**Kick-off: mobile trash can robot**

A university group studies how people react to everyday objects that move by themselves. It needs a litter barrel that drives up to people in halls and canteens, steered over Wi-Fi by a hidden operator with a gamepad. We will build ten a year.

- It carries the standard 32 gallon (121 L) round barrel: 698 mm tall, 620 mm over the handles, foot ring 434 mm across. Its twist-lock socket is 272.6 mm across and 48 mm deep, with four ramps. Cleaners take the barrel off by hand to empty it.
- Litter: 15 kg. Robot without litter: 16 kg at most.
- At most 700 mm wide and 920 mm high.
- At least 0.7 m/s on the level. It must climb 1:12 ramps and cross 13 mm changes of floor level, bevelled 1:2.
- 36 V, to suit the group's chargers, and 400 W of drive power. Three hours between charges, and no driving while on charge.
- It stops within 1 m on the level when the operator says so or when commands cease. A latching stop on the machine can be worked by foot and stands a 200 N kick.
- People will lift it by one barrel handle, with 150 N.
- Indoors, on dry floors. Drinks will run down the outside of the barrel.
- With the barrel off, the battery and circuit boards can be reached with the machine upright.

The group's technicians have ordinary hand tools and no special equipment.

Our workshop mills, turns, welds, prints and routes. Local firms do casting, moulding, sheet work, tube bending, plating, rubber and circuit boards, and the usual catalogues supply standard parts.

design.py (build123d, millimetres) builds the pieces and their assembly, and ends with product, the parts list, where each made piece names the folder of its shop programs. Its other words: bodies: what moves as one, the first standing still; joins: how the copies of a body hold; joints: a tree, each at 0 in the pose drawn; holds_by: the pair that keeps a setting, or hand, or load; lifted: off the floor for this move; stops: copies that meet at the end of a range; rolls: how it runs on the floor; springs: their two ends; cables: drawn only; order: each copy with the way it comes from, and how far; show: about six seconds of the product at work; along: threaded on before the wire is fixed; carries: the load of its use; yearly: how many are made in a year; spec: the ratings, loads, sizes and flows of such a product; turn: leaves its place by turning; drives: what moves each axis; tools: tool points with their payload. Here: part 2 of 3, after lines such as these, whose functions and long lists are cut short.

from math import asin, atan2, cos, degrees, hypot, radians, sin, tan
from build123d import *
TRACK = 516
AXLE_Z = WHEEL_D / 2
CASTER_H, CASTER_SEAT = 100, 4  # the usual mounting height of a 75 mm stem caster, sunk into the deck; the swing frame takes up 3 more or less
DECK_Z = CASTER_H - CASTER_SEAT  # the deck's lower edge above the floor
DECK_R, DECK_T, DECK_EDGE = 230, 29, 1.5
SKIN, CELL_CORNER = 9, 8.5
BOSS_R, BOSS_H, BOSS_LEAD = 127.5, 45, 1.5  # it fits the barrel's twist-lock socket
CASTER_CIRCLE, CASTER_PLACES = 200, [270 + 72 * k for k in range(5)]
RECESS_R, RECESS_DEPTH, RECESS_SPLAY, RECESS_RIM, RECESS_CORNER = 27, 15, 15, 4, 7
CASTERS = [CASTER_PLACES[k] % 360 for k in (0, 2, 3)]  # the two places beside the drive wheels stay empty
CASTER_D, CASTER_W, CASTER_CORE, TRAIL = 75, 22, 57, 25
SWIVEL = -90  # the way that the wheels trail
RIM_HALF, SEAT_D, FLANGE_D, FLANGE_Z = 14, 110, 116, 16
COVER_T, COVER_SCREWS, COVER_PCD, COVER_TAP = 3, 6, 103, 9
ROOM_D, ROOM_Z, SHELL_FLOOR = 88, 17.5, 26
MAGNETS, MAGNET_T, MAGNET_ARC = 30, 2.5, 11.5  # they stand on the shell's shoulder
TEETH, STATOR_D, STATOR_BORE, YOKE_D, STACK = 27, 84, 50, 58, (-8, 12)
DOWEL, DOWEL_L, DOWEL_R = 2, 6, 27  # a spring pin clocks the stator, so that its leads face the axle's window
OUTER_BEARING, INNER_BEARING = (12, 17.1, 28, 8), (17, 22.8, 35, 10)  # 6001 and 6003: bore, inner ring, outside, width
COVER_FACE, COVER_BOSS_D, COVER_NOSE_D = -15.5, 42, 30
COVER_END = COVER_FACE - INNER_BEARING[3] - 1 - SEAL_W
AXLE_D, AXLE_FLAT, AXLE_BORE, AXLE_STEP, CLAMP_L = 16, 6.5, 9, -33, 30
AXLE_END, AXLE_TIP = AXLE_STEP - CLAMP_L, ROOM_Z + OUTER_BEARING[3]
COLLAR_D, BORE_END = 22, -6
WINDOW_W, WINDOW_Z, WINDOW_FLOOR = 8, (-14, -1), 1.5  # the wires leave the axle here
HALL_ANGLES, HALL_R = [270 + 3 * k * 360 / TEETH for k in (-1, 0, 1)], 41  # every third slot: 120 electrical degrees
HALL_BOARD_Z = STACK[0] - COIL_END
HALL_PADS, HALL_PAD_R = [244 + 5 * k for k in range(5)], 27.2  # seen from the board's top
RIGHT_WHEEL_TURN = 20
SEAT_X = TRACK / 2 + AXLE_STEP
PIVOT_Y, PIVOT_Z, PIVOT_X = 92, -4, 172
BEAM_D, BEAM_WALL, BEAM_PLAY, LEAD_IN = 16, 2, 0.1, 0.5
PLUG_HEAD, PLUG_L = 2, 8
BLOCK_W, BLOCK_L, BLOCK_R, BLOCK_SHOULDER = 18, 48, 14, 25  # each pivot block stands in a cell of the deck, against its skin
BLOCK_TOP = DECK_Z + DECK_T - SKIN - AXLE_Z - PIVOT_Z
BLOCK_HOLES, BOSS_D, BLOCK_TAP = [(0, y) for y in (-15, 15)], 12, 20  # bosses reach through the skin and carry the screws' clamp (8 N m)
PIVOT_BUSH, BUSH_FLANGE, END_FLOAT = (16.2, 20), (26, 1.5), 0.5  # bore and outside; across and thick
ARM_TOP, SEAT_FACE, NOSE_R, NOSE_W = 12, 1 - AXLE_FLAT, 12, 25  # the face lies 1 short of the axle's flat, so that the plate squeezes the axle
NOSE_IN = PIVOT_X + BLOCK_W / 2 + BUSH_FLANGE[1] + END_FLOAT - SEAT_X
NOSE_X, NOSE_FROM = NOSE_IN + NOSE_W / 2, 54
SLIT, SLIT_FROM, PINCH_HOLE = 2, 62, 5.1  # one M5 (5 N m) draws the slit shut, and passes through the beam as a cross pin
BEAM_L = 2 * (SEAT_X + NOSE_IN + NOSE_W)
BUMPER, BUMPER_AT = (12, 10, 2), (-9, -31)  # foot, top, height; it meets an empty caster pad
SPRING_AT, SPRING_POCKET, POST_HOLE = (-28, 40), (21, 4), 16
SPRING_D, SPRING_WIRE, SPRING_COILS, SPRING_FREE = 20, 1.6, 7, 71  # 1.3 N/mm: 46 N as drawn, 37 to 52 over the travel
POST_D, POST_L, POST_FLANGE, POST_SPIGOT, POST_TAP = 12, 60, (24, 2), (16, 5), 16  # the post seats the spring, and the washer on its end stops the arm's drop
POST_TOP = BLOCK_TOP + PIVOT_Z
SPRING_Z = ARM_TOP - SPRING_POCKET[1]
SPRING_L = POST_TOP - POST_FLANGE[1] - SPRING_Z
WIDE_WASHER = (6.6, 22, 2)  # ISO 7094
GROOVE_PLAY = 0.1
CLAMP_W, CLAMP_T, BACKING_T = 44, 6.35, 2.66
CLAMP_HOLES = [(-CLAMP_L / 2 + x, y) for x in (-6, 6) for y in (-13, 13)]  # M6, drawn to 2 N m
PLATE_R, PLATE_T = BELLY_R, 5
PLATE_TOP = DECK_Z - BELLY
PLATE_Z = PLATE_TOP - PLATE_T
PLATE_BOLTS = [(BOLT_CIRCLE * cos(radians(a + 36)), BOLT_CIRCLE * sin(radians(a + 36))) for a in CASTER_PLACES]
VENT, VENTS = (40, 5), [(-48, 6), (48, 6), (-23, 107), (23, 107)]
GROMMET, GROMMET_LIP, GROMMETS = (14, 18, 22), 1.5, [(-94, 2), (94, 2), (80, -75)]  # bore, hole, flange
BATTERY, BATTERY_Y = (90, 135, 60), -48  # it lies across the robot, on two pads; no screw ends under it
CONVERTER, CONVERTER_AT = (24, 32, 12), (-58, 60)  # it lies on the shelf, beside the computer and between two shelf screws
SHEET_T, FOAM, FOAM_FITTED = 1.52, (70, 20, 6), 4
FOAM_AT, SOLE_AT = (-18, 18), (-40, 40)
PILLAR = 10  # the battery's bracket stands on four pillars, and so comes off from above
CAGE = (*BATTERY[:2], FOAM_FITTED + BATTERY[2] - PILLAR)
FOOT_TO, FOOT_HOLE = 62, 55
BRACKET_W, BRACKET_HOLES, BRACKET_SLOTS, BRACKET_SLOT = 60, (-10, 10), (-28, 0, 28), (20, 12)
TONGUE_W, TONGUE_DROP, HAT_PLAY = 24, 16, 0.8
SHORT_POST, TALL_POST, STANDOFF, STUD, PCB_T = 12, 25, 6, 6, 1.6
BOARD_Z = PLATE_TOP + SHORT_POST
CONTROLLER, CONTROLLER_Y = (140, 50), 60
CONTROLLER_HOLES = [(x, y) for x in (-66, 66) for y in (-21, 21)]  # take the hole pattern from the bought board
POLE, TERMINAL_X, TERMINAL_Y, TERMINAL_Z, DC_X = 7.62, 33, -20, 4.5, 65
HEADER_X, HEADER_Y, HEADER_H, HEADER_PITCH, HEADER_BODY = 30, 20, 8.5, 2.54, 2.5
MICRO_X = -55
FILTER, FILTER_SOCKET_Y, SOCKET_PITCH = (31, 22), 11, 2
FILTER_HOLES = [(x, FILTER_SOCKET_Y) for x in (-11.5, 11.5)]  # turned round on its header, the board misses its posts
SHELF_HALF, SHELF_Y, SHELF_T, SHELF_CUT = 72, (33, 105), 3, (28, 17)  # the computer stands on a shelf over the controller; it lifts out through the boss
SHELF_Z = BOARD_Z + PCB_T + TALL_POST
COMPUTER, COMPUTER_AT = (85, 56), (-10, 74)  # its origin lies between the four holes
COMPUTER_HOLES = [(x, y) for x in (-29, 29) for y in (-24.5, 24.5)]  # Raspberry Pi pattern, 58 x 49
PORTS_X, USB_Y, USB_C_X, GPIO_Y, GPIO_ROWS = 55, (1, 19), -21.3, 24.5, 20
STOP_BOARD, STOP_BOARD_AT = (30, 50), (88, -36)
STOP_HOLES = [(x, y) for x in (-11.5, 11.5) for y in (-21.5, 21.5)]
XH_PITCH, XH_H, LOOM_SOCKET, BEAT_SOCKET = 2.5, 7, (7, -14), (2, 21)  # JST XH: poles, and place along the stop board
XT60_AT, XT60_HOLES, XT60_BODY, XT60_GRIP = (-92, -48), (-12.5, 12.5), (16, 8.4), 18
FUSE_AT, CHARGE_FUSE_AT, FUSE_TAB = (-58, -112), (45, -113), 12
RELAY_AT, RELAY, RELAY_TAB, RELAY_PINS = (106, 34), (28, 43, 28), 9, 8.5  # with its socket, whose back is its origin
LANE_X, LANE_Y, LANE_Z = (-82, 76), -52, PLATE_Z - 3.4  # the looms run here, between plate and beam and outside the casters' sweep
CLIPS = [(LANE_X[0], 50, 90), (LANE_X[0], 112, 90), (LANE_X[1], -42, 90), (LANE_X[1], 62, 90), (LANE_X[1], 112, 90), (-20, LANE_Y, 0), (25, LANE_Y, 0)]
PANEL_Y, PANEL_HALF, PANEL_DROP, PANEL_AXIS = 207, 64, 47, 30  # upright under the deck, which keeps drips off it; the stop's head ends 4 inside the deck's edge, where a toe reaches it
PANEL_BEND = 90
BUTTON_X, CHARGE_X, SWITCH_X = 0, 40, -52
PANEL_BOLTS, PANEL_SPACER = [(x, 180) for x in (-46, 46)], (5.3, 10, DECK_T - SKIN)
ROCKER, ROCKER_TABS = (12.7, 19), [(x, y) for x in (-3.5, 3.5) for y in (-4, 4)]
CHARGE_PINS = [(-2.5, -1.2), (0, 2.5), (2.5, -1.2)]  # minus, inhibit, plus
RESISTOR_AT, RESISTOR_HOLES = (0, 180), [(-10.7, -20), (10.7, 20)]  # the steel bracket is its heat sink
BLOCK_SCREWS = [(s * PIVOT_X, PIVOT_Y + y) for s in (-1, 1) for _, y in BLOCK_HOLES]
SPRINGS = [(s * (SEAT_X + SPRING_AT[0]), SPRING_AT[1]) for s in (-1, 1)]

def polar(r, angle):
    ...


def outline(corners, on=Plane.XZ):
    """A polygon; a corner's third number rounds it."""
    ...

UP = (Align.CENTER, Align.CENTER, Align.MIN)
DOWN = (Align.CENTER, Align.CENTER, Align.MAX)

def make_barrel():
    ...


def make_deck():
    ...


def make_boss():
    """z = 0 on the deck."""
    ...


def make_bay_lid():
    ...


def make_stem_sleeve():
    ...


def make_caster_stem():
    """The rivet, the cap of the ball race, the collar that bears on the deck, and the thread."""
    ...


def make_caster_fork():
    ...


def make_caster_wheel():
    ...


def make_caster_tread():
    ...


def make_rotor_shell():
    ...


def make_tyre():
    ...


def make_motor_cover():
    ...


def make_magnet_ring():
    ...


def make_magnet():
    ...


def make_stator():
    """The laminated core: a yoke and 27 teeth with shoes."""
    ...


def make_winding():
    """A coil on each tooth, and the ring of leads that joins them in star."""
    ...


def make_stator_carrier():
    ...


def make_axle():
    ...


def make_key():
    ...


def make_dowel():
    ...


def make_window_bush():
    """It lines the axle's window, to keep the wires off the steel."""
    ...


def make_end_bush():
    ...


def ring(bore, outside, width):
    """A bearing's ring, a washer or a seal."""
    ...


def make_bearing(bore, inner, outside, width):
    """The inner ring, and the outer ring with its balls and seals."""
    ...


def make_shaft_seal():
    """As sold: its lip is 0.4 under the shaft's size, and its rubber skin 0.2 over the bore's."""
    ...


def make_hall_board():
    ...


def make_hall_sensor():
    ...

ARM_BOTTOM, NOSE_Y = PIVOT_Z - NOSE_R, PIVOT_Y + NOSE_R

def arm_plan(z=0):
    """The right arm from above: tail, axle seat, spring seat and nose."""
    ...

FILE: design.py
def make_right_arm():
    with BuildPart() as arm:
        extrude(arm_plan(ARM_BOTTOM), ARM_TOP - ARM_BOTTOM, dir=(0, 0, 1))
        with Locations((0, NOSE_FROM, SEAT_FACE)):
            Box(SEAT_X, SEAT_X, NOSE_R, align=(Align.CENTER, Align.MAX, Align.MAX), mode=Mode.SUBTRACT)
        with BuildSketch(Plane.YZ):
            with Locations((0, -GROOVE_PLAY / 2)):
                Circle((AXLE_D + GROOVE_PLAY) / 2)
                Rectangle(AXLE_D + GROOVE_PLAY, AXLE_D, align=(Align.CENTER, Align.MAX))
            with Locations((PIVOT_Y, PIVOT_Z)):
                Circle((BEAM_D + BEAM_PLAY) / 2)
                Rectangle(2 * (PIVOT_Y - SLIT_FROM), SLIT)
        extrude(amount=NOSE_IN, mode=Mode.SUBTRACT)
        with Locations(Location((NOSE_IN, PIVOT_Y, PIVOT_Z), (0, 90, 0))):
            Cone((BEAM_D + BEAM_PLAY) / 2 + LEAD_IN, BEAM_D / 2 - LEAD_IN, 2 * LEAD_IN + BEAM_PLAY / 2, align=UP, mode=Mode.SUBTRACT)
        with Locations([(x, y, SEAT_FACE) for x, y in CLAMP_HOLES]):
            Hole(3)
        with Locations((*SPRING_AT, ARM_TOP)):
            CounterBoreHole(POST_HOLE / 2, SPRING_POCKET[0] / 2, SPRING_POCKET[1])
        with Locations((NOSE_X, PIVOT_Y, PIVOT_Z)):
            Cylinder(2.5, ARM_TOP - PIVOT_Z, align=UP, mode=Mode.SUBTRACT)
            Cylinder(PINCH_HOLE / 2, NOSE_R, align=DOWN, mode=Mode.SUBTRACT)
    return arm.part


def make_left_arm():
    right = make_right_arm()
    with BuildPart() as arm:
        add(right)
        mirror(about=Plane.YZ, mode=Mode.REPLACE)
    return arm.part


PINCH_X = (-SEAT_X - NOSE_X, SEAT_X + NOSE_X)


def make_cross_beam():
    with BuildPart() as beam:
        with BuildSketch(Plane.YZ):
            Circle(BEAM_D / 2)
            Circle(BEAM_D / 2 - BEAM_WALL, mode=Mode.SUBTRACT)
        extrude(amount=BEAM_L / 2, both=True)
        with Locations([(x, 0) for x in PINCH_X]):
            Hole(PINCH_HOLE / 2)
    return beam.part


def make_beam_plug():
    r = BEAM_D / 2 - BEAM_WALL + 0.04
    with BuildPart() as plug:
        revolve(outline([(0, -PLUG_L), (r - LEAD_IN, -PLUG_L), (r, 1 - PLUG_L), (r, 0), (BEAM_D / 2, 0), (BEAM_D / 2, PLUG_HEAD, 1.5), (0, PLUG_HEAD)]), Axis.Z)
        Cylinder(r - BEAM_WALL, PLUG_L, align=DOWN, mode=Mode.SUBTRACT)
    return plug.part


def block_side(on=Plane.YZ):
    """A pivot block along its bore."""
    return outline([(-BLOCK_R, -BLOCK_R, BLOCK_R - 4), (BLOCK_R, -BLOCK_R, BLOCK_R - 4), (BLOCK_L / 2, BLOCK_SHOULDER, BLOCK_R), (BLOCK_L / 2, BLOCK_TOP),
                    (-BLOCK_L / 2, BLOCK_TOP), (-BLOCK_L / 2, BLOCK_SHOULDER, BLOCK_R)], on)


def make_pivot_block():
    with BuildPart() as block:
        extrude(block_side(), BLOCK_W / 2, both=True)
        with BuildSketch(Plane.YZ):
            Circle(PIVOT_BUSH[1] / 2)
        extrude(amount=BLOCK_W, both=True, mode=Mode.SUBTRACT)
        chamfer(block.edges().filter_by(GeomType.CIRCLE).filter_by(lambda edge: edge.is_closed), LEAD_IN)
        with Locations([(x, y, BLOCK_TOP + SKIN) for x, y in BLOCK_HOLES]):
            Cylinder(BOSS_D / 2, SKIN, align=DOWN)
            Cylinder(3, BLOCK_TAP, align=DOWN, mode=Mode.SUBTRACT)
            Cylinder(2.5, BLOCK_TAP + 3, align=DOWN, mode=Mode.SUBTRACT)
    return block.part


def make_pivot_bush():
    bore, r = PIVOT_BUSH[0] / 2, PIVOT_BUSH[1] / 2 + 0.04
    with BuildPart() as bush:
        revolve(outline([(bore, LEAD_IN - BLOCK_W), (bore + LEAD_IN, -BLOCK_W), (r - LEAD_IN, -BLOCK_W), (r, 1 - BLOCK_W), (r, 0), (BUSH_FLANGE[0] / 2, 0),
                         (BUSH_FLANGE[0] / 2, BUSH_FLANGE[1]), (bore, BUSH_FLANGE[1])]), Axis.Z)
    return bush.part


POST_SHANK = [  # from each end to the flange; z = 0 under the deck's skin
    (POST_D / 2 - 0.5, -POST_L), (POST_D / 2, 0.5 - POST_L), (POST_D / 2, -POST_FLANGE[1] - POST_SPIGOT[1]), (POST_SPIGOT[0] / 2 - 1, -POST_FLANGE[1] - POST_SPIGOT[1]),
    (POST_SPIGOT[0] / 2, 1 - POST_FLANGE[1] - POST_SPIGOT[1]), (POST_SPIGOT[0] / 2, -POST_FLANGE[1]), (POST_FLANGE[0] / 2, -POST_FLANGE[1])]
POST_HEAD = [(BOSS_D / 2 - 0.5, SKIN), (BOSS_D / 2, SKIN - 0.5), (BOSS_D / 2, 0), (POST_FLANGE[0] / 2, 0)]


def make_spring_post():
    with BuildPart() as post:
        revolve(outline([(0, -POST_L), *POST_SHANK, *POST_HEAD[::-1], (0, SKIN)]), Axis.Z)
        with Locations(Location((0, 0, SKIN)), Location((0, 0, -POST_L), (180, 0, 0))):
            Cylinder(3, POST_TAP, align=DOWN, mode=Mode.SUBTRACT)
            Cylinder(2.5, POST_TAP + 3, align=DOWN, mode=Mode.SUBTRACT)
    return post.part


def make_spring():
    return ring(SPRING_D - 2 * SPRING_WIRE, SPRING_D, SPRING_L)


def make_bumper():
    with BuildPart() as bumper:
        Cone(BUMPER[1] / 2, BUMPER[0] / 2, BUMPER[2], align=DOWN)
    return bumper.part


def clamp_plate_flat():
    with BuildSketch() as flat:
        with Locations((-CLAMP_L / 2, 0)):
            RectangleRounded(CLAMP_L - 1.2, CLAMP_W, 3)
        with Locations(CLAMP_HOLES):
            Circle(3.3, mode=Mode.SUBTRACT)
    return flat.sketch


def make_clamp_plate():
    with BuildPart() as plate:
        extrude(clamp_plate_flat(), CLAMP_T)
    return plate.part


def backing_plate_flat():
    with BuildSketch() as flat:
        SlotOverall(BLOCK_L, BLOCK_W, rotation=90)
        with Locations(BLOCK_HOLES):
            Circle(3.3, mode=Mode.SUBTRACT)
    return flat.sketch


def make_backing_plate():
    with BuildPart() as plate:
        extrude(backing_plate_flat(), BACKING_T)
    return plate.part


# ================================================================ round plate, brackets and pads
def hung(x, y, z, turn=0):
    """A place under the round plate: what stands on z = 0 hangs down from it."""
    return Location((x, y, z), turn) * Rotation(0, 180, 0)


def spots(place, holes):
    return [tuple((place * Location(hole)).position)[:2] for hole in holes]


ON_CONTROLLER, ON_STOP_BOARD = Location((0, CONTROLLER_Y, BOARD_Z)), Location((*STOP_BOARD_AT, BOARD_Z))
ON_COMPUTER, ON_BATTERY = Location((*COMPUTER_AT, SHELF_Z + SHELF_T + STANDOFF)), Location((0, BATTERY_Y, PLATE_TOP), 90)
ON_CONVERTER, ON_XT60, ON_RELAY = Location((*CONVERTER_AT, SHELF_Z + SHELF_T)), hung(*XT60_AT, PLATE_Z, 90), hung(*RELAY_AT, PLATE_Z)
ON_FUSES, ON_RESISTOR = [hung(*FUSE_AT, PLATE_Z, 180), hung(*CHARGE_FUSE_AT, PLATE_Z)], hung(*RESISTOR_AT, DECK_Z - BACKING_T, 90)
FILTERS = [ON_CONTROLLER * Location((s * HEADER_X, HEADER_Y, TALL_POST - SHORT_POST)) for s in (-1, 1)]
SHELF_POSTS, STOP_POSTS, STANDOFFS = spots(ON_CONTROLLER, CONTROLLER_HOLES), spots(ON_STOP_BOARD, STOP_HOLES), spots(ON_COMPUTER, COMPUTER_HOLES)
FILTER_POSTS = [spot for place in FILTERS for spot in spots(place, FILTER_HOLES)]
RESISTOR_SCREWS = spots(ON_RESISTOR, RESISTOR_HOLES)
PILLARS = spots(ON_BATTERY, [(s * FOOT_HOLE, y) for s in (-1, 1) for y in BRACKET_HOLES])
BRACKET_SCREWS = (spots(ON_XT60, [(x, 0) for x in XT60_HOLES])
                  + [spots(place, [(0, FUSE_TAB)])[0] for place in ON_FUSES] + spots(ON_RELAY, [(0, RELAY[1] + RELAY_TAB)]))
PLATE_DRILLED = {3.4: PILLARS + BRACKET_SCREWS, 2.9: SHELF_POSTS + STOP_POSTS + FILTER_POSTS}


def round_plate_flat():
    with BuildSketch() as flat:
        Circle(PLATE_R)
        with Locations(PLATE_BOLTS):
            Circle(2.75, mode=Mode.SUBTRACT)
        with Locations(GROMMETS):
            Circle(GROMMET[1] / 2, mode=Mode.SUBTRACT)
        with Locations(VENTS):
            SlotOverall(*VENT, mode=Mode.SUBTRACT)
        with Locations(XT60_AT):
            RectangleRounded(XT60_BODY[1] + 0.6, XT60_BODY[0] + 0.6, 1, mode=Mode.SUBTRACT)
    return flat.sketch


def make_round_plate():
    with BuildPart() as plate:
        extrude(round_plate_flat(), PLATE_T)
        for d, places in PLATE_DRILLED.items():
            with Locations(places):
                Hole(d / 2)
    return plate.part


def shelf_flat():
    (y0, y1), (across, along) = SHELF_Y, SHELF_CUT
    side = [(SHELF_HALF, y0), (SHELF_HALF, y1 - along), (SHELF_HALF - across, y1)]
    with BuildSketch() as flat:
        Polygon(*side, *[(-x, y) for x, y in side[::-1]], align=None)
        fillet(flat.vertices(), 3)
        with Locations(SHELF_POSTS + STANDOFFS):
            Circle(1.5, mode=Mode.SUBTRACT)
    return flat.sketch


def make_shelf():
    with BuildPart() as shelf:
        extrude(shelf_flat(), SHELF_T)
    return shelf.part


def make_grommet():
    bore, hole, flange = [d / 2 for d in GROMMET]
    top = PLATE_T + GROMMET_LIP
    with BuildPart() as grommet:
        revolve(outline([(bore, -GROMMET_LIP, 1), (flange, -GROMMET_LIP, 1), (flange, 0), (hole + 0.1, 0), (hole + 0.1, PLATE_T), (flange, PLATE_T), (flange, top, 1), (bore, top, 1)]), Axis.Z)
    return grommet.part


def hat(held, width, holes, slots=()):
    """A strap bent over a box of the size held, with a foot to each side."""
    t, half, top = SHEET_T, held[0] / 2 + HAT_PLAY, held[2] + FOAM_FITTED
    under, over = [(FOOT_TO, 0), (half, 0, 2 * t), (half, top, t)], [(half + t, top + t, 2 * t), (half + t, t, t), (FOOT_TO, t)]
    left = lambda corners: [(-c[0], *c[1:]) for c in reversed(corners)]
    with BuildPart() as strap:
        extrude(outline(under + left(under) + left(over) + over), width / 2, both=True)
        with Locations([(s * FOOT_HOLE, y) for s in (-1, 1) for y in holes]):
            Hole(1.7)
        for x in slots:
            with BuildSketch(Plane.XY.offset(top)), Locations((x, 0)):
                RectangleRounded(*BRACKET_SLOT, 3)
            extrude(amount=t, mode=Mode.SUBTRACT)
    return strap.part


def make_battery_bracket():
    """A strap across the pack, with a tongue bent down over each of its ends."""
    t, half, top = SHEET_T, CAGE[1] / 2 + HAT_PLAY, CAGE[2] + FOAM_FITTED
    tongue = [(BRACKET_W / 2, top), (half, top, t), (half, top - TONGUE_DROP), (half + t, top - TONGUE_DROP), (half + t, top + t, 2 * t), (BRACKET_W / 2, top + t)]
    with BuildPart() as bracket:
        extrude(outline(tongue, Plane.YZ), TONGUE_W / 2, both=True)
        mirror(about=Plane.XZ)
        add(hat(CAGE, BRACKET_W, BRACKET_HOLES, BRACKET_SLOTS))
    return bracket.part


def foam_pad_flat():
    with BuildSketch() as flat:
        RectangleRounded(*FOAM[:2], 2)
    return flat.sketch


def make_foam_pad():
    with BuildPart() as pad:
        extrude(foam_pad_flat(), FOAM[2])
    return pad.part


PANEL_BACK, PANEL_CORNER = 161, 4
PANEL_HOLES = [(BUTTON_X, 22.3), (CHARGE_X, 12.3)]  # IEC 60947 22 mm push button; GX12 socket
ROCKER_HOLE = [size + 0.2 for size in ROCKER]
PANEL = Location((0, PANEL_Y, 0), (-PANEL_BEND, 0, 0))  # z out of the panel's face, y down it from the bend


def make_switch_bracket():
    t = BACKING_T
    on_face = lambda down, out: tuple((PANEL * Location((0, down, out))).position)[1:]
    knee = on_face(t * tan(radians(PANEL_BEND / 2)), -t)
    side = [(PANEL_BACK, 0), (PANEL_Y, 0, 2 * t), on_face(PANEL_DROP, 0), on_face(PANEL_DROP, -t), (*knee, t), (PANEL_BACK, -t)]
    with BuildPart() as bracket:
        extrude(outline(side, Plane.YZ), PANEL_HALF, both=True)
        corners = bracket.edges().filter_by(lambda edge: abs(edge.length - t) < 0.01 and edge.geom_type == GeomType.LINE)
        fillet(corners, PANEL_CORNER)
        with Locations(PANEL_BOLTS):
            Hole(2.75)
        with Locations(RESISTOR_SCREWS):
            Hole(1.25)
        with BuildSketch(Plane(PANEL)):
            for x, d in PANEL_HOLES:
                with Locations((x, PANEL_AXIS)):
                    Circle(d / 2)
            with Locations((SWITCH_X, PANEL_AXIS)):
                Rectangle(*ROCKER_HOLE)
        extrude(amount=-t, mode=Mode.SUBTRACT)
    return bracket.part


# ================================================================ boards and electrical units
def pins(pitch, count=5):
    return [(pitch * (k - (count - 1) / 2), 0) for k in range(count)]


def make_filter_board():
    with BuildPart() as board:
        with Locations((0, FILTER[1] / 2 - 3)):
            Box(*FILTER, PCB_T, align=UP)
        with Locations(pins(HEADER_PITCH)):
            Hole(0.5)
        with Locations([(x, FILTER_SOCKET_Y) for x, _ in pins(SOCKET_PITCH)]):
            Hole(0.375)
        with Locations(FILTER_HOLES):
            Hole(1.35)
    return board.part


def make_stop_board():
    with BuildPart() as board:
        with BuildSketch():
            RectangleRounded(*STOP_BOARD, 3)
            with Locations(STOP_HOLES):
                Circle(1.35, mode=Mode.SUBTRACT)
            for poles, y in (LOOM_SOCKET, BEAT_SOCKET):
                with Locations((0, y)), Locations(pins(XH_PITCH, poles)):
                    Circle(0.5, mode=Mode.SUBTRACT)
        extrude(amount=PCB_T)
    return board.part


def xh_nose(poles):
    """The part of a JST XH plug that stands in its socket, with its key."""
    with BuildPart() as nose, Locations((0, 0, 2)):
        Box((poles + 0.3) * XH_PITCH, 4.1, XH_H - 2, align=UP)
        with Locations((0, -2)):
            Box(2, 1.8, XH_H - 2, align=UP)
    return nose.part


def make_xh_socket(poles):
    nose = xh_nose(poles)
    with BuildPart() as socket:
        Box((poles + 1) * XH_PITCH, 5.8, XH_H, align=UP)
        add(nose, mode=Mode.SUBTRACT)
        with Locations(pins(XH_PITCH, poles)):
            Box(0.64, 0.64, 3.4, align=DOWN)
    return socket.part


def make_xh_plug(poles):
    nose = xh_nose(poles)
    with BuildPart() as plug:
        add(nose)
        with Locations((0, 0, XH_H)):
            Box((poles + 1) * XH_PITCH, 4.1, 2.8, align=UP)
    return plug.part


def make_header_plug():
    """It stands on the last two pins of the computer's header: ground and the heartbeat."""
    with BuildPart() as plug:
        Box(HEADER_PITCH, 2 * HEADER_PITCH, 14, align=UP)
        with GridLocations(0, HEADER_PITCH, 1, 2):
            Box(0.64, 0.64, 7, align=UP, mode=Mode.SUBTRACT)
    return plug.part


def make_tilt_sensor():
    """It stands on the first ten pins of the computer's header."""
    with BuildPart() as sensor:
        Box(5 * HEADER_PITCH, 2 * HEADER_PITCH, HEADER_H, align=UP)
        with Locations((0, 0, HEADER_H)):
            Box(5 * HEADER_PITCH, 12, PCB_T, align=UP)
        with GridLocations(HEADER_PITCH, HEADER_PITCH, 5, 2):
            Box(0.64, 0.64, 7, align=UP, mode=Mode.SUBTRACT)
    return sensor.part


def make_pin_header():
    with BuildPart() as header:
        Box(5 * HEADER_PITCH, HEADER_PITCH, HEADER_BODY, align=DOWN)
        with Locations((0, 0, 3)), Locations(pins(HEADER_PITCH)):
            Box(0.64, 0.64, 11.5, align=DOWN)
    return header.part


def make_hall_socket():
    with BuildPart() as socket:
        with Locations((0, 2.4)):
            Box(11.9, 7.6, 4.8, align=UP)
        with Locations((0, 4.2, 0.6)):
            Box(10.6, 6, 3.6, align=UP, mode=Mode.SUBTRACT)
            Box(4, 6, 5, align=UP, mode=Mode.SUBTRACT)
        with Locations(pins(SOCKET_PITCH)):
            Box(0.5, 0.5, 3.4, align=DOWN)
    return socket.part


def make_hall_plug():
    with BuildPart() as plug:
        with Locations((0, 4.7, 0.6)):
            Box(10.6, 7, 3.6, align=UP)
            Box(3.8, 7, 4.2, align=UP)
    return plug.part


USB_A, USB_C, MICRO_USB = (12, 4.5, 9, 15, 7.5, 20), (8.3, 2.5, 6.5, 12, 6, 17), (6.9, 1.8, 4.5, 10, 5, 14)  # nose, then grip: wide, high, long


def usb_nose(size):
    """Its mouth at the origin, pointing to -x."""
    with BuildPart() as nose:
        Box(size[2], size[0], size[1], align=(Align.MAX, Align.CENTER, Align.CENTER))
    return nose.part


def make_usb_plug(size):
    with BuildPart() as plug:
        with BuildSketch(Plane.YZ):
            RectangleRounded(size[3], size[4], 2)
        extrude(amount=size[5])
        add(usb_nose(size))
    return plug.part


MICRO_PORT = Location((MICRO_X, -CONTROLLER[1] / 2 - 0.5, PCB_T + 1.4), -90)
USB_C_PORT = Location((USB_C_X, -COMPUTER[1] / 2 - 1, PCB_T + 1.7), -90)


def make_controller_board():
    """Two three-phase bridges under heat sinks, their gate drivers, the processor, sensor headers and USB."""
    with BuildPart() as board:
        with BuildSketch():
            RectangleRounded(*CONTROLLER, 3)
            with Locations(CONTROLLER_HOLES):
                Circle(1.35, mode=Mode.SUBTRACT)
        extrude(amount=PCB_T)
        with Locations((0, 0, PCB_T)):
            with Locations((0, 16)):
                Box(10, 10, 1.4, align=UP)
            with Locations([(s * 48, 17) for s in (-1, 1)]):
                Box(14, 6, 1.1, align=UP)
            with Locations([(s * TERMINAL_X, -8.5) for s in (-1, 1)]):
                Box(42, 10, 2.5, align=UP)
                with GridLocations(4.5, 0, 10, 1):
                    Box(1.5, 10, 8, align=UP)
            with Locations([(s * HEADER_X, HEADER_Y) for s in (-1, 1)]):
                Box(5 * HEADER_PITCH + 0.5, HEADER_PITCH, HEADER_H, align=UP)
                with Locations((0, 0, HEADER_H)), Locations(pins(HEADER_PITCH)):
                    Box(0.64, 0.64, 6.5, align=DOWN, mode=Mode.SUBTRACT)
        with Locations(MICRO_PORT):
            Box(5.6, 7.8, 2.8, align=(Align.MAX, Align.CENTER, Align.CENTER))
            add(usb_nose(MICRO_USB), mode=Mode.SUBTRACT)
    return board.part


def make_terminal(poles):
    """A screw terminal block; the wires come in from -y."""
    with BuildPart() as block:
        extrude(outline([(-5, 0), (5, 0), (5, 9), (3, 13), (-3, 13), (-5, 9)], Plane.YZ), poles * POLE / 2, both=True)
        with Locations(pins(POLE, poles)):
            with Locations((0, 0, 13)):
                Cylinder(2.2, 2, align=DOWN, mode=Mode.SUBTRACT)
            with Locations((0, -5, TERMINAL_Z)):
                Box(3.8, 8, 3.8, mode=Mode.SUBTRACT)
    return block.part


def make_capacitor():
    with BuildPart() as can:
        Cylinder(5, 16, align=UP)
        fillet(can.edges().sort_by(Axis.Z)[-1], 0.8)
    return can.part


def make_computer_board():
    with BuildPart() as board:
        with BuildSketch():
            with Locations((10, 0)):
                RectangleRounded(*COMPUTER, 3)
            with Locations(COMPUTER_HOLES):
                Circle(1.35, mode=Mode.SUBTRACT)
        extrude(amount=PCB_T)
        for x, y, size in ((-3, 4.5, (15, 15, 2.4)), (13, 4.5, (10, 14, 1.1)), (-20, 14, (11, 13, 1.6)), (26, -4, (8, 8, 1)),  # processor, memory, radio, USB hub
                           (0, GPIO_Y, (GPIO_ROWS * HEADER_PITCH, 5, HEADER_BODY)), (-6.5, -25, (7, 7.5, 3)), (7, -25, (7, 7.5, 3)), (21.5, -22, (7, 13, 6))):  # header, screens, sound
            with Locations((x, y, PCB_T)):
                Box(*size, align=UP)
        with Locations((0, GPIO_Y, PCB_T)), GridLocations(HEADER_PITCH, HEADER_PITCH, GPIO_ROWS, 2):
            Box(0.64, 0.64, HEADER_H, align=UP)
        with Locations(USB_C_PORT):
            Box(7.4, 9, 3.4, align=(Align.MAX, Align.CENTER, Align.CENTER))
            add(usb_nose(USB_C), mode=Mode.SUBTRACT)
    return board.part


def make_usb_socket():
    with BuildPart() as socket:
        Box(17.5, 13.4, 16, align=(Align.MAX, Align.CENTER, Align.MIN))
        with Locations((0, 0, 4), (0, 0, 12.5)):
            add(usb_nose(USB_A), mode=Mode.SUBTRACT)
    return socket.part


def make_network_socket():
    with BuildPart() as socket:
        Box(21.3, 16, 13.5, align=(Align.MAX, Align.CENTER, Align.MIN))
        with Locations((0, 0, 7)):
            Box(28, 11.8, 8, mode=Mode.SUBTRACT)
    return socket.part


def make_battery():
    """Twenty 18650 cells and their protection board in shrink wrap."""
    with BuildPart() as pack:
        Box(*BATTERY, align=UP)
        fillet(pack.edges().filter_by(Axis.Y), 9)
        fillet(pack.faces().filter_by(Axis.Y).edges(), 2)
    return pack.part


def make_converter():
    with BuildPart() as converter:
        Box(*CONVERTER, align=UP)
        fillet(converter.edges().filter_by(Axis.Z), 2)
    return converter.part


def make_brake_resistor():
    with BuildPart() as resistor:
        Box(16, 50, 16, align=UP)
        with Locations([(x, 0, z) for x in (-8, 8) for z in (6, 9, 12)]):
            Box(2, 50, 1.5, mode=Mode.SUBTRACT)
        with Locations(RESISTOR_HOLES):
            Box(8, 10, PCB_T, align=UP)
            Hole(1.5)
        with Locations((0, 0, 8)):
            Cylinder(1.2, 68, rotation=(90, 0, 0))
    return resistor.part


def make_xt60_socket():
    """Its flange lies under the round plate; the mouth opens through the plate, and a cap covers its solder cups."""
    with BuildPart() as socket:
        with BuildSketch():
            RectangleRounded(34, 16, 3)
            with Locations([(x, 0) for x in XT60_HOLES]):
                Circle(1.7, mode=Mode.SUBTRACT)
        extrude(amount=SHEET_T)
        with BuildSketch(Plane.XY.offset(-12)):
            RectangleRounded(*XT60_BODY, 1)
        extrude(amount=15)
        extrude(xt60_key(-12), 8, dir=(0, 0, 1), mode=Mode.SUBTRACT)
        Box(*XT60_BODY, 11, align=UP)
    return socket.part


def xt60_key(z):
    return outline([(-7, -3.2), (4.8, -3.2), (7, -1.2), (7, 1.2), (4.8, 3.2), (-7, 3.2)], Plane.XY.offset(z))


def make_xt60_plug():
    with BuildPart() as plug:
        with BuildSketch(Plane.XY.offset(-12)):
            RectangleRounded(*XT60_BODY, 1)
        extrude(amount=-XT60_GRIP)
        extrude(xt60_key(-12), 7.5, dir=(0, 0, 1))
    return plug.part


def make_fuse_holder():
    with BuildPart() as holder:
        Box(26, 11, 13, align=UP)
        fillet(holder.edges().filter_by(Axis.Z), 3)
        with Locations((0, FUSE_TAB / 2 + 2)):
            Box(10, FUSE_TAB + 4, SHEET_T, align=UP)
        with Locations((0, FUSE_TAB)):
            Hole(1.7)
        with Locations((0, 0, 13)):
            Box(10.9, 3.8, 11, align=DOWN, mode=Mode.SUBTRACT)
    return holder.part

def make_fuse():
    with BuildPart() as fuse:
        with Locations((0, 0, 8)):
            Box(10.9, 3.8, 8.8, align=UP)
            with GridLocations(8.1, 0, 2, 1):
                Box(2.8, 0.8, 6, align=DOWN)
    return fuse.part


def make_stop_button():
    with BuildPart() as button:
        revolve(outline([(0, -36), (10.5, -36), (10.5, -14), (11, -14), (11, 0), (14.5, 0), (14.5, 5), (9, 5), (9, 11), (20, 11), (20, 16, 3), (0, 19)]), Axis.Z)
        with Locations((0, 0, -36)), GridLocations(14, 0, 2, 1):
            Box(0.8, 6.3, 7, align=DOWN)
    return button.part


def make_button_nut():
    with BuildPart() as part:
        with BuildSketch():
            RegularPolygon(12.5, 6, major_radius=False)
            Circle(11, mode=Mode.SUBTRACT)
        extrude(amount=3)
    return part.part


def make_charge_socket():
    with BuildPart() as socket:
        revolve(outline([(0, -12), (6, -12), (6, 0), (7.5, 0), (7.5, 2), (6, 2), (6, 7), (4.8, 7), (4.8, -2), (0, -2)]), Axis.Z)
        with Locations((0, 0, -16)), Locations(CHARGE_PINS):
            Cylinder(0.6, 20, align=UP)
    return socket.part


def make_socket_cap():
    """A rubber cap on a tether, whose ring sits on the socket's nose."""
    with BuildPart() as cap:
        revolve(outline([(5.9, 2), (7.5, 2), (7.5, 3), (5.9, 3)]), Axis.Z)
        revolve(outline([(5.9, 3.5), (7.5, 3.5), (7.5, 9, 1), (0, 9), (0, 7), (5.9, 7)]), Axis.Z)
        extrude(outline([(6.5, 2), (15, 2, 2.5), (15, 8, 2.5), (6.5, 8), (6.5, 7), (14, 7, 1.5), (14, 3, 1.5), (6.5, 3)], Plane.YZ), 2, both=True)
    return cap.part


def make_main_switch():
    """Two poles; a sprung barb at each end clicks behind the panel."""
    wide, half = ROCKER[0], ROCKER[1] / 2
    with BuildPart() as switch:
        extrude(outline([(half - 1, -BACKING_T), (half + 0.6, -BACKING_T), (half - 1, -10)], Plane.YZ), 3, both=True)
        mirror(about=Plane.XZ)
        Box(*ROCKER, 12, align=DOWN)
        Box(wide + 2.3, 2 * half + 2, 2, align=UP)
        extrude(outline([(-8, 2), (8, 2), (8, 5), (0, 3), (-8, 2.6)], Plane.YZ), 5, both=True)
        with Locations([(x, y, -12) for x, y in ROCKER_TABS]):
            Box(4.8, 0.8, 6, align=DOWN)
    return switch.part


def make_stop_relay():
    """The relay in its harness socket, lying on the side that carries its tab."""
    wide, long, high = RELAY
    with BuildPart() as relay:
        with Locations((0, long / 2)):
            Box(*RELAY, align=UP)
        fillet(relay.edges().filter_by(Axis.Y), 2)
        with Locations((0, long + RELAY_TAB / 2 + 2)):
            Box(14, RELAY_TAB + 8, SHEET_T, align=UP)
        with Locations((0, long + RELAY_TAB)):
            Hole(1.7)
        with Locations((0, 0, high / 2)), Locations((0, 0, 0), *[(x * RELAY_PINS, 0, z * RELAY_PINS) for x, z in ((-1, 0), (1, 0), (0, -1), (0, 1))]):
            Box(4, 4, 4, mode=Mode.SUBTRACT)
    return relay.part


def make_cable_clip():
    with BuildPart() as clip:
        extrude(outline([(-10, 0), (10, 0), (10, 1.5), (8.6, 1.5), (8.6, 7.2, 2), (-8.6, 7.2, 2), (-8.6, 1.5), (-10, 1.5)], Plane.YZ), 4, both=True)
        extrude(outline([(-7.4, 1.5), (7.4, 1.5), (7.4, 6, 0.8), (-7.4, 6, 0.8)], Plane.YZ), 4, both=True, mode=Mode.SUBTRACT)
    return clip.part


# ================================================================ fasteners
FLANGE_T, FLANGE_M5, FLANGE_M3 = 1, 11.8, 7.5  # flanges in place of loose washers
PLATE_SCREW_L, PANEL_SCREW_L, NUT_M5, NUT_M3 = 55, 40, (5, 8, 5.6, 1.5), (3, 5.5, 3.4, 1.1)  # a nut: thread, flats, height, locking collar


def make_screw(d, length, head, height, round_top, socket=0, flange=0):
    """With a hexagon socket of that size, or else a cross recess."""
    with BuildPart() as screw:
        revolve(outline([(0, -length), (d / 2, -length), (d / 2, 0), (head / 2, 0), (head / 2, height, round_top), (0, height)]), Axis.Z)
        if flange:
            Cylinder(flange / 2, FLANGE_T, align=UP)
        with BuildSketch(Plane.XY.offset(height)):
            if socket:
                RegularPolygon(socket / 2, 6, major_radius=False)
            else:
                Rectangle(d, d / 5)
                Rectangle(d / 5, d)
        extrude(amount=-height * 0.55, mode=Mode.SUBTRACT)
    return screw.part


def make_nut(d, flats, height, collar=0, flange=0):
    with BuildPart() as nut:
        with BuildSketch():
            RegularPolygon(flats / 2, 6, major_radius=False)
        extrude(amount=height)
        if collar:
            Cylinder(flats * 0.46, height + collar, align=UP)
        if flange:
            Cylinder(flange / 2, FLANGE_T, align=UP)
        Hole(d / 2)
    return nut.part


def make_standoff(d, flats, height, tapped, stud=0):
    """Tapped so deep from its top, with a stud under it if one is given."""
    with BuildPart() as post:
        with BuildSketch():
            RegularPolygon(flats / 2, 6, major_radius=False)
        extrude(amount=height)
        if stud:
            Cylinder(d / 2, stud, align=DOWN)
        with Locations((0, 0, height)):
            Cylinder(d / 2, tapped, align=DOWN, mode=Mode.SUBTRACT)
    return post.part


# ================================================================ places
def flipped(x, y, z):
    return Location((x, y, z), (180, 0, 0))


AXLES = [Location(Plane((s * TRACK / 2, 0, AXLE_Z), (0, s, 0), (s, 0, 0))) for s in (-1, 1)]
ROTORS = [AXLES[0], AXLES[1] * Rotation(0, 0, RIGHT_WHEEL_TURN)]
SEATS = [Location((s * SEAT_X, 0, AXLE_Z), turn) for s, turn in ((-1, 180), (1, 0))]
ON_PIVOT = Location((0, PIVOT_Y, AXLE_Z + PIVOT_Z))
STEMS = [polar(CASTER_CIRCLE, a) for a in CASTERS]
FORKS = [Location((x, y, 0), SWIVEL) for x, y in STEMS]
ROLLERS = [fork * Location((TRAIL, 0, CASTER_D / 2), (90, 0, 0)) for fork in FORKS]
DECK_TOP = DECK_Z + DECK_T
POST_END = AXLE_Z + POST_TOP - POST_L
HALL_SOCKETS = [place * Location((0, FILTER_SOCKET_Y, PCB_T)) for place in FILTERS]
ON_LOOM, ON_BEAT = [ON_STOP_BOARD * Location((0, y, PCB_T)) for _, y in (LOOM_SOCKET, BEAT_SOCKET)]
ON_GPIO, ON_TILT = [ON_COMPUTER * Location((k * HEADER_PITCH / 2, GPIO_Y, PCB_T + HEADER_BODY)) for k in (GPIO_ROWS - 1, 5 - GPIO_ROWS)]
USB_SOCKETS = [ON_COMPUTER * Location((PORTS_X, -y, PCB_T)) for y in USB_Y]
ON_USB_A, ON_USB_C = USB_SOCKETS[1] * Location((0, 0, 4)), ON_COMPUTER * USB_C_PORT
ON_BUTTON, ON_CHARGE, ON_SWITCH = [Location((0, 0, DECK_Z)) * PANEL * Location((x, PANEL_AXIS)) for x in (BUTTON_X, CHARGE_X, SWITCH_X)]

if __name__ == "__main__":
    block, bush, post, spring, bumper, beam_plug = make_pivot_block(), make_pivot_bush(), make_spring_post(), make_spring(), make_bumper(), make_beam_plug()
    clamp_plate, backing_plate, stem_sleeve, grommet = make_clamp_plate(), make_backing_plate(), make_stem_sleeve(), make_grommet()
    stem, fork, caster_wheel, tread = make_caster_stem(), make_caster_fork(), make_caster_wheel(), make_caster_tread()
    axle, key, carrier, stator, winding = make_axle(), make_key(), make_stator_carrier(), make_stator(), make_winding()
    hall_board, hall_sensor, seal = make_hall_board(), make_hall_sensor(), make_shaft_seal()
    window_bush, end_bush, dowel = make_window_bush(), make_end_bush(), make_dowel()
    shell, magnet_ring, magnet, tyre, cover = make_rotor_shell(), make_magnet_ring(), make_magnet(), make_tyre(), make_motor_cover()
    shell_inner, shell_outer = make_bearing(*OUTER_BEARING)
    cover_inner, cover_outer = make_bearing(*INNER_BEARING)
    foam_pad, capacitor, usb_socket, clip = make_foam_pad(), make_capacitor(), make_usb_socket(), make_cable_clip()
    motor_terminal, power_terminal, usb_a_plug, usb_c_plug = make_terminal(3), make_terminal(2), make_usb_plug(USB_A), make_usb_plug(USB_C)
    filter_board, pin_header, hall_socket, hall_plug = make_filter_board(), make_pin_header(), make_hall_socket(), make_hall_plug()
    clamp_screw, pinch_screw = make_screw(6, 20, 10, 6, 0.6, 5), make_screw(5, 30, 8.5, 5, 0.5, 4)
    block_screw, post_screw = [make_screw(6, length, 10.5, 3.3, 2.9, 4) for length in (20, 16)]
    plate_screw, panel_screw = [make_screw(5, length, 8.5, 2.75, 2.4, 3, FLANGE_M5) for length in (PLATE_SCREW_L, PANEL_SCREW_L)]
    cover_screw, bracket_screw = make_screw(3, 10, 5.6, 2.4, 1.2), make_screw(3, 12, 5.6, 2.4, 1.2)
    resistor_screw, board_screw, shelf_screw, under_screw = [make_screw(2.5, length, 5, 2.1, 1) for length in (4, 5, 8, 10)]
    stem_nut, nut_m5, nut_m3, post_nut = make_nut(10, 16, 8.4, 3), make_nut(*NUT_M5, FLANGE_M5), make_nut(*NUT_M3, FLANGE_M3), make_nut(2.5, 5, 2)
    pillar, pillar_screw, pillar_nut = make_standoff(3, 5.5, PILLAR, 6, PLATE_T + 3), make_screw(3, 6, 5.6, 2.4, 1.2), make_nut(3, 5.5, 2.4)
    short_post, filter_post = [make_standoff(2.5, 5, height, height) for height in (SHORT_POST, TALL_POST)]
    shelf_post, standoff, socket_nut = make_standoff(2.5, 5, TALL_POST, 8, STUD), make_standoff(2.5, 5, STANDOFF, 4.5, STUD), make_nut(12, 18, 6)
    stem_washer, wide_washer, spacer, fuse_holder, fuse = ring(10.5, 20, 2), ring(*WIDE_WASHER), ring(*PANEL_SPACER), make_fuse_holder(), make_fuse()
    bearing_z, recess_z = COVER_FACE - INNER_BEARING[3], DECK_TOP - RECESS_DEPTH

    assembly = Compound(children=[
        Location((0, 0, DECK_Z)) * make_deck(),  # Deck-1
        Location((0, 0, DECK_TOP)) * make_boss(),  # Boss-1
        Location((0, 0, DECK_TOP)) * make_barrel(),  # Barrel-1
        Location((0, 0, DECK_TOP + BOSS_H)) * make_bay_lid(),  # Bay lid-1
        *[Location((x, y, CASTER_H)) * stem_sleeve for x, y in STEMS],  # Stem sleeve
        *[place * stem for place in FORKS],  # Caster stem
        *[place * fork for place in FORKS],  # Caster fork
        *[place * caster_wheel for place in ROLLERS],  # Caster wheel
        *[place * tread for place in ROLLERS],  # Caster tread
        *[Location((x, y, recess_z)) * stem_washer for x, y in STEMS],  # Stem washer
        *[Location((x, y, recess_z + 2)) * stem_nut for x, y in STEMS],  # Stem nut
        ON_PIVOT * make_cross_beam(),  # Cross beam-1
        *[ON_PIVOT * Location((s * BEAM_L / 2, 0, 0), (0, s * 90, 0)) * beam_plug for s in (-1, 1)],  # Beam plug
        Location((-SEAT_X, 0, AXLE_Z)) * make_left_arm(),  # Left arm-1
        Location((SEAT_X, 0, AXLE_Z)) * make_right_arm(),  # Right arm-1
        *[ON_PIVOT * flipped(x, 0, -NOSE_R) * pinch_screw for x in PINCH_X],  # Pinch screw
        *[flipped(s * (SEAT_X + BUMPER_AT[0]), BUMPER_AT[1], AXLE_Z + ARM_TOP) * bumper for s in (-1, 1)],  # Bumper
        *[ON_PIVOT * Location((s * PIVOT_X, 0, 0)) * block for s in (-1, 1)],  # Pivot block
        *[ON_PIVOT * Location((s * (PIVOT_X + BLOCK_W / 2), 0, 0), (0, s * 90, 0)) * bush for s in (-1, 1)],  # Pivot bush
        *[Location((s * PIVOT_X, PIVOT_Y, DECK_TOP)) * backing_plate for s in (-1, 1)],  # Backing plate
        *[Location((x, y, DECK_TOP + BACKING_T)) * block_screw for x, y in BLOCK_SCREWS],  # Block screw
        *[Location((x, y, AXLE_Z + POST_TOP)) * post for x, y in SPRINGS],  # Spring post
        *[Location((x, y, AXLE_Z + SPRING_Z)) * spring for x, y in SPRINGS],  # Spring
        *[Location((x, y, z)) * wide_washer for z in (DECK_TOP, POST_END - WIDE_WASHER[2]) for x, y in SPRINGS],  # Post washer
        *[Location((x, y, DECK_TOP + WIDE_WASHER[2])) * post_screw for x, y in SPRINGS],  # Post screw
        *[flipped(x, y, POST_END - WIDE_WASHER[2]) * post_screw for x, y in SPRINGS],  # Post screw
        *[place * Location((0, 0, -AXLE_FLAT - CLAMP_T)) * clamp_plate for place in SEATS],  # Clamp plate
        *[place * flipped(x, y, -AXLE_FLAT - CLAMP_T) * clamp_screw for place in SEATS for x, y in CLAMP_HOLES],  # Clamp screw
        *[place * axle for place in AXLES],  # Axle
        *[place * key for place in AXLES],  # Key
        *[place * Location((0, -COLLAR_D / 2, sum(WINDOW_Z) / 2), (90, 0, 0)) * window_bush for place in AXLES],  # Window bush
        *[place * Location((0, 0, AXLE_END)) * end_bush for place in AXLES],  # End bush
        *[place * Rotation(0, 0, -90) * carrier for place in AXLES],  # Stator carrier
        *[place * Location((0, DOWEL_R, STACK[1] + 2 - DOWEL_L)) * dowel for place in AXLES],  # Stator dowel
        *[place * stator for place in AXLES],  # Stator
        *[place * winding for place in AXLES],  # Winding
        *[place * hung(0, 0, HALL_BOARD_Z) * hall_board for place in AXLES],  # Hall board
        *[place * Location((*polar(HALL_R, a), STACK[0]), a) * hall_sensor for place in AXLES for a in HALL_ANGLES],  # Hall sensor
        *[place * Location((0, 0, ROOM_Z)) * shell_inner for place in AXLES],  # Shell bearing inner ring
        *[place * Location((0, 0, ROOM_Z)) * shell_outer for place in ROTORS],  # Shell bearing outer ring
        *[place * Location((0, 0, bearing_z)) * cover_inner for place in AXLES],  # Cover bearing inner ring
        *[place * Location((0, 0, bearing_z)) * cover_outer for place in ROTORS],  # Cover bearing outer ring
        *[place * shell for place in ROTORS],  # Rotor shell
        *[place * magnet_ring for place in ROTORS],  # Magnet ring
        *[place * Rotation(0, 0, k * 360 / MAGNETS) * magnet for place in ROTORS for k in range(MAGNETS)],  # Magnet
        *[place * tyre for place in ROTORS],  # Tyre
        *[place * cover for place in ROTORS],  # Motor cover
        *[place * Location((0, 0, COVER_END)) * seal for place in ROTORS],  # Shaft seal
        *[place * flipped(*polar(COVER_PCD / 2, k * 360 / COVER_SCREWS), -RIM_HALF - COVER_T) * cover_screw for place in ROTORS for k in range(COVER_SCREWS)],  # Cover screw
        Location((0, 0, PLATE_Z)) * make_round_plate(),  # Round plate-1
        *[Location((x, y, DECK_TOP)) * plate_screw for x, y in PLATE_BOLTS],  # Plate screw
        *[Location((x, y, DECK_TOP)) * panel_screw for x, y in PANEL_BOLTS],  # Panel screw
        *[flipped(x, y, PLATE_Z) * nut_m5 for x, y in PLATE_BOLTS],  # Nut M5
        *[flipped(x, y, DECK_Z - BACKING_T) * nut_m5 for x, y in PANEL_BOLTS],  # Nut M5
        *[Location((x, y, DECK_Z)) * spacer for x, y in PANEL_BOLTS],  # Panel spacer
        *[Location((x, y, PLATE_Z)) * grommet for x, y in GROMMETS],  # Grommet
        ON_BATTERY * Location((0, 0, FOAM_FITTED)) * make_battery(),  # Battery-1
        ON_BATTERY * Location((0, 0, PILLAR)) * make_battery_bracket(),  # Battery bracket-1
        *[ON_BATTERY * flipped(0, y, BATTERY[2] + 2 * FOAM_FITTED) * foam_pad for y in FOAM_AT],  # Foam pad
        ON_CONVERTER * make_converter(),  # Converter-1
        *[ON_BATTERY * Location((0, y)) * foam_pad for y in SOLE_AT],  # Foam pad
        *[Location((x, y, PLATE_TOP)) * pillar for x, y in PILLARS],  # Pillar
        *[flipped(x, y, PLATE_Z) * pillar_nut for x, y in PILLARS],  # Pillar nut
        *[Location((x, y, PLATE_TOP + PILLAR + SHEET_T)) * pillar_screw for x, y in PILLARS],  # Pillar screw
        *[flipped(x, y, PLATE_Z - SHEET_T) * bracket_screw for x, y in BRACKET_SCREWS],  # Bracket screw
        *[Location((x, y, PLATE_TOP)) * nut_m3 for x, y in BRACKET_SCREWS],  # Nut M3
        *[Location((x, y, PLATE_TOP)) * short_post for x, y in SHELF_POSTS + STOP_POSTS],  # Board post
        *[Location((x, y, PLATE_TOP)) * filter_post for x, y in FILTER_POSTS],  # Filter post
        *[flipped(x, y, PLATE_Z) * under_screw for x, y in SHELF_POSTS + STOP_POSTS + FILTER_POSTS],  # Under screw
        *[Location((x, y, BOARD_Z + PCB_T)) * shelf_post for x, y in SHELF_POSTS],  # Shelf post
        Location((0, 0, SHELF_Z)) * make_shelf(),  # Shelf-1
        *[Location((x, y, SHELF_Z + SHELF_T)) * shelf_screw for x, y in SHELF_POSTS],  # Shelf screw
        *[Location((x, y, SHELF_Z + SHELF_T)) * standoff for x, y in STANDOFFS],  # Standoff
        *[flipped(x, y, SHELF_Z) * post_nut for x, y in STANDOFFS],  # Standoff nut
        *[ON_COMPUTER * Location((x, y, PCB_T)) * board_screw for x, y in COMPUTER_HOLES],  # Board screw
        *[ON_STOP_BOARD * Location((x, y, PCB_T)) * board_screw for x, y in STOP_HOLES],  # Board screw
        *[place * Location((x, y, PCB_T)) * board_screw for place in FILTERS for x, y in FILTER_HOLES],  # Board screw
        *[flipped(x, y, DECK_Z - BACKING_T - PCB_T) * resistor_screw for x, y in RESISTOR_SCREWS],  # Resistor screw
        ON_CONTROLLER * make_controller_board(),  # Controller board-1
        *[ON_CONTROLLER * Location((s * TERMINAL_X, TERMINAL_Y, PCB_T)) * motor_terminal for s in (1, -1)],  # Motor terminal
        ON_CONTROLLER * Location((DC_X, 0, PCB_T), 90) * power_terminal,  # Power terminal-1
        ON_CONTROLLER * Location((0, TERMINAL_Y, PCB_T)) * power_terminal,  # Power terminal-2
        *[ON_CONTROLLER * Location((x, 4, PCB_T)) * capacitor for x, _ in pins(13, 8)],  # Bus capacitor
        *[place * filter_board for place in FILTERS],  # Filter board
        *[place * pin_header for place in FILTERS],  # Pin header
        *[place * hall_socket for place in HALL_SOCKETS],  # Hall socket
        *[place * hall_plug for place in HALL_SOCKETS],  # Hall plug
        ON_STOP_BOARD * make_stop_board(),  # Stop board-1
        ON_LOOM * make_xh_socket(LOOM_SOCKET[0]),  # Loom socket-1
        ON_LOOM * make_xh_plug(LOOM_SOCKET[0]),  # Loom plug-1
        ON_BEAT * make_xh_socket(BEAT_SOCKET[0]),  # Heartbeat socket-1
        ON_BEAT * make_xh_plug(BEAT_SOCKET[0]),  # Heartbeat plug-1
        ON_GPIO * make_header_plug(),  # Header plug-1
        ON_TILT * make_tilt_sensor(),  # Tilt sensor-1
        ON_COMPUTER * make_computer_board(),  # Computer board-1
        *[place * usb_socket for place in USB_SOCKETS],  # USB socket
        ON_COMPUTER * Location((PORTS_X, 17.75, PCB_T)) * make_network_socket(),  # Network socket-1
        ON_USB_A * usb_a_plug,  # USB-A plug-1
        ON_USB_C * usb_c_plug,  # USB-C plug-1
        ON_CONTROLLER * MICRO_PORT * make_usb_plug(MICRO_USB),  # Micro-USB plug-1
        ON_RESISTOR * make_brake_resistor(),  # Brake resistor-1
        ON_RELAY * make_stop_relay(),  # Stop relay-1
        ON_XT60 * make_xt60_socket(),  # Battery socket-1
        ON_XT60 * make_xt60_plug(),  # Battery plug-1
        *[place * fuse_holder for place in ON_FUSES],  # Fuse holder
        ON_FUSES[0] * fuse,  # Main fuse-1
        ON_FUSES[1] * fuse,  # Charge fuse-1
        *[hung(x, y, PLATE_Z, turn) * clip for x, y, turn in CLIPS],  # Cable clip
        Location((0, 0, DECK_Z)) * make_switch_bracket(),  # Switch bracket-1
        ON_BUTTON * make_stop_button(),  # Stop button-1
        ON_BUTTON * flipped(0, 0, -BACKING_T) * make_button_nut(),  # Button nut-1
        ON_CHARGE * make_charge_socket(),  # Charging socket-1
        ON_CHARGE * make_socket_cap(),  # Socket cap-1
        ON_CHARGE * flipped(0, 0, -BACKING_T) * socket_nut,  # Socket nut-1
        ON_SWITCH * make_main_switch(),  # Main switch-1
    ])


# ================================================================ wiring
def lead(d, finish, *points, swinging=0):
    """A cable along straight runs, its corners bent at 3.5 diameters; its first so many points lie on the swing frame."""
    points = [Vector(p) for p in points]
    ways = [(b - a).normalized() for a, b in zip(points, points[1:])]
    body = lambda k: "swing frame" if k < swinging else "base"
    through = [(body(0), points[0], ways[0])]
    for k, (corner, a, b) in enumerate(zip(points[1:], ways, ways[1:]), 1):
        reach = 3.5 * d * tan(radians(a.get_angle(b) / 2))
        through += [(body(k), corner - a * reach, a), (body(k), corner + b * reach, b)]
    through.append(("base", points[-1], ways[-1]))
    return {"d": d, "finish": finish, "through": [[on, [round(v, 2) for v in p], [round(v, 3) for v in way]] for on, p, way in through]}


def at(place, *point):
    return (place * Location(point)).position


def under(x, y, drop):
    return x, y, PLATE_Z - drop


def rising(k, across, along, drop, top):
    """Up through that grommet, so far off its middle."""
    x, y = GROMMETS[k][0] + across, GROMMETS[k][1] + along
    return [under(x, y, drop), (x, y, top)]


def lane(k, across, *stations):
    """Along the left or the right lane, through its clips."""
    return [(LANE_X[k] + across, y, LANE_Z) for y in stations]


RED, BLACK, WHITE, BLUE = "#b03a22 plastic", "black plastic", "white plastic", "#1f4fb0 plastic"
ENTRY_Z = BOARD_Z + PCB_T + TERMINAL_Z


def motor_leads(k):
    """Three phases and the five-core Hall lead of one motor: through the axle, round a bow that gives the swing its slack, and up through a grommet."""
    s, axle, leads = (-1, 1)[k], AXLES[k], []
    for j, colour in enumerate(("#e0c020 plastic", "#1f8a3c plastic", BLUE)):
        y, pole, aisle = 2.2 * (j - 1), s * (TERMINAL_X + POLE * (j - 1)), 21.5 + 2.4 * (j - 1)
        x, tap = s * y, 244 + 12 * s * (j - 1)
        inside = [(*polar(YOKE_D / 2 - 0.2, tap), -10.2), (*polar(23.5, tap + 6), -10.2), (x, -15, -7.5), (x, -1.3, -7.5)]
        bow = [(s * 182, y, AXLE_Z - 1.3), under(s * 150, y - 24, 13), under(s * 124, y - 24, 13)]
        leads.append(lead(2, colour, *[at(axle, *p) for p in inside], *bow, *rising(k, s * (1 + y), y / 2 - 3.5, 13, ENTRY_Z + 7),
                          (s * (68 + y / 2), aisle, ENTRY_Z + 5), (pole, aisle, ENTRY_Z + 2), (pole, CONTROLLER_Y + TERMINAL_Y - 1, ENTRY_Z), swinging=5))
    pad, plug = 540 - HALL_PADS[2], at(HALL_SOCKETS[k], 0, 8.2, 2.4)
    inside = [(*polar(HALL_PAD_R, pad), HALL_BOARD_Z + 1.15), (*polar(21, pad + 12), HALL_BOARD_Z + 1.3), (0, -14.5, -3.4), (0, 1.7, -3.4)]
    bow = [(s * 182, 0, AXLE_Z + 1.7), under(s * 150, -22, 10), under(s * 124, -20, 10)]
    leads.append(lead(2.2, "black rubber", *[at(axle, *p) for p in inside], *bow, *rising(k, s * 5, 1, 10, plug.Z),
                      (s * 86, 70, plug.Z), (s * 50, 108, plug.Z), (plug.X, 108, plug.Z), plug, swinging=5))
    return leads


def relay_pin(across, down):
    return at(ON_RELAY, across * RELAY_PINS, 2, RELAY[2] / 2 + down * RELAY_PINS)


def switch_tab(u, v, back):
    return [at(ON_SWITCH, u, v, -back), at(ON_SWITCH, u, v, -18)]


def supply_leads():
    """The 36 V supply of the controller, and the brake resistor."""
    (x, y), (fx, fy), (cx, cy) = XT60_AT, FUSE_AT, CHARGE_FUSE_AT
    z, pack, loop, dc = PLATE_Z - 7, -BATTERY[1] / 2, PLATE_TOP + 50, DC_X + 1
    plus, minus, (cap_y, cap_x) = y - 3.6, y + 3.6, [size / 2 for size in XT60_BODY]
    opens, closes, common = [relay_pin(0, down) for down in (-1, 0, 1)]
    left, right = sorted((at(ON_RESISTOR, 0, v, 8) for v in (-34, 34)), key=lambda p: p.X)
    return [
        # battery to its plug; socket to the main fuse, the relay and the controller, and back
        *[lead(3, colour, (pack, v + 26, loop + rise), (x, v + 26, loop + rise), (x, v, loop + rise), (x, v, PLATE_Z + 12 + XT60_GRIP)) for v, rise, colour in ((plus, 3, RED), (minus, -3, BLACK))],
        lead(3, RED, (x - cap_x, plus, z), under(-116, plus, 9), under(-146, -42, 9), under(-124, -80, 13), (fx - 28, fy, z), (fx - 13, fy, z)),
        lead(3, RED, (fx + 13, fy + 2, z), (fx + 28, fy + 2, z), (-40, LANE_Y - 3, LANE_Z), (40, LANE_Y - 3, LANE_Z), under(64, -20, 11), under(80, 22, 11), (opens.X, 22, opens.Z), opens),
        lead(3, RED, common, (common.X - 2, 20, common.Z), *rising(1, 1, 4.5, PLATE_Z - common.Z, ENTRY_Z), (99, CONTROLLER_Y + POLE / 2, ENTRY_Z), (dc, CONTROLLER_Y + POLE / 2, ENTRY_Z)),
        lead(3, BLACK, (x + cap_x, minus, z), (-60, minus, z), (-40, LANE_Y + 1, LANE_Z), (36, LANE_Y + 1, LANE_Z), under(56, -22, 16), *rising(1, -4, 2, 16, ENTRY_Z),
             (92, CONTROLLER_Y - POLE / 2, ENTRY_Z), (dc, CONTROLLER_Y - POLE / 2, ENTRY_Z)),
        # main fuse to the charge fuse
        lead(2, RED, (fx + 13, fy - 2, z), (-20, fy - 2, z), (10, cy, z), (cx - 13, cy, z)),
        # relay to the brake resistor, and back to the socket
        lead(2, WHITE, closes, (closes.X, 26, closes.Z), under(LANE_X[1] + 7, 26, 14), *lane(1, 6, 50, 122), (48, 160, LANE_Z + 2), (36, 170, right.Z), right),
        lead(2, BLACK, left, (-36, 170, left.Z), (-50, 158, LANE_Z + 2), *lane(0, -2, 124, -16), (x, -28, z), (x, y + cap_y, z)),
    ]
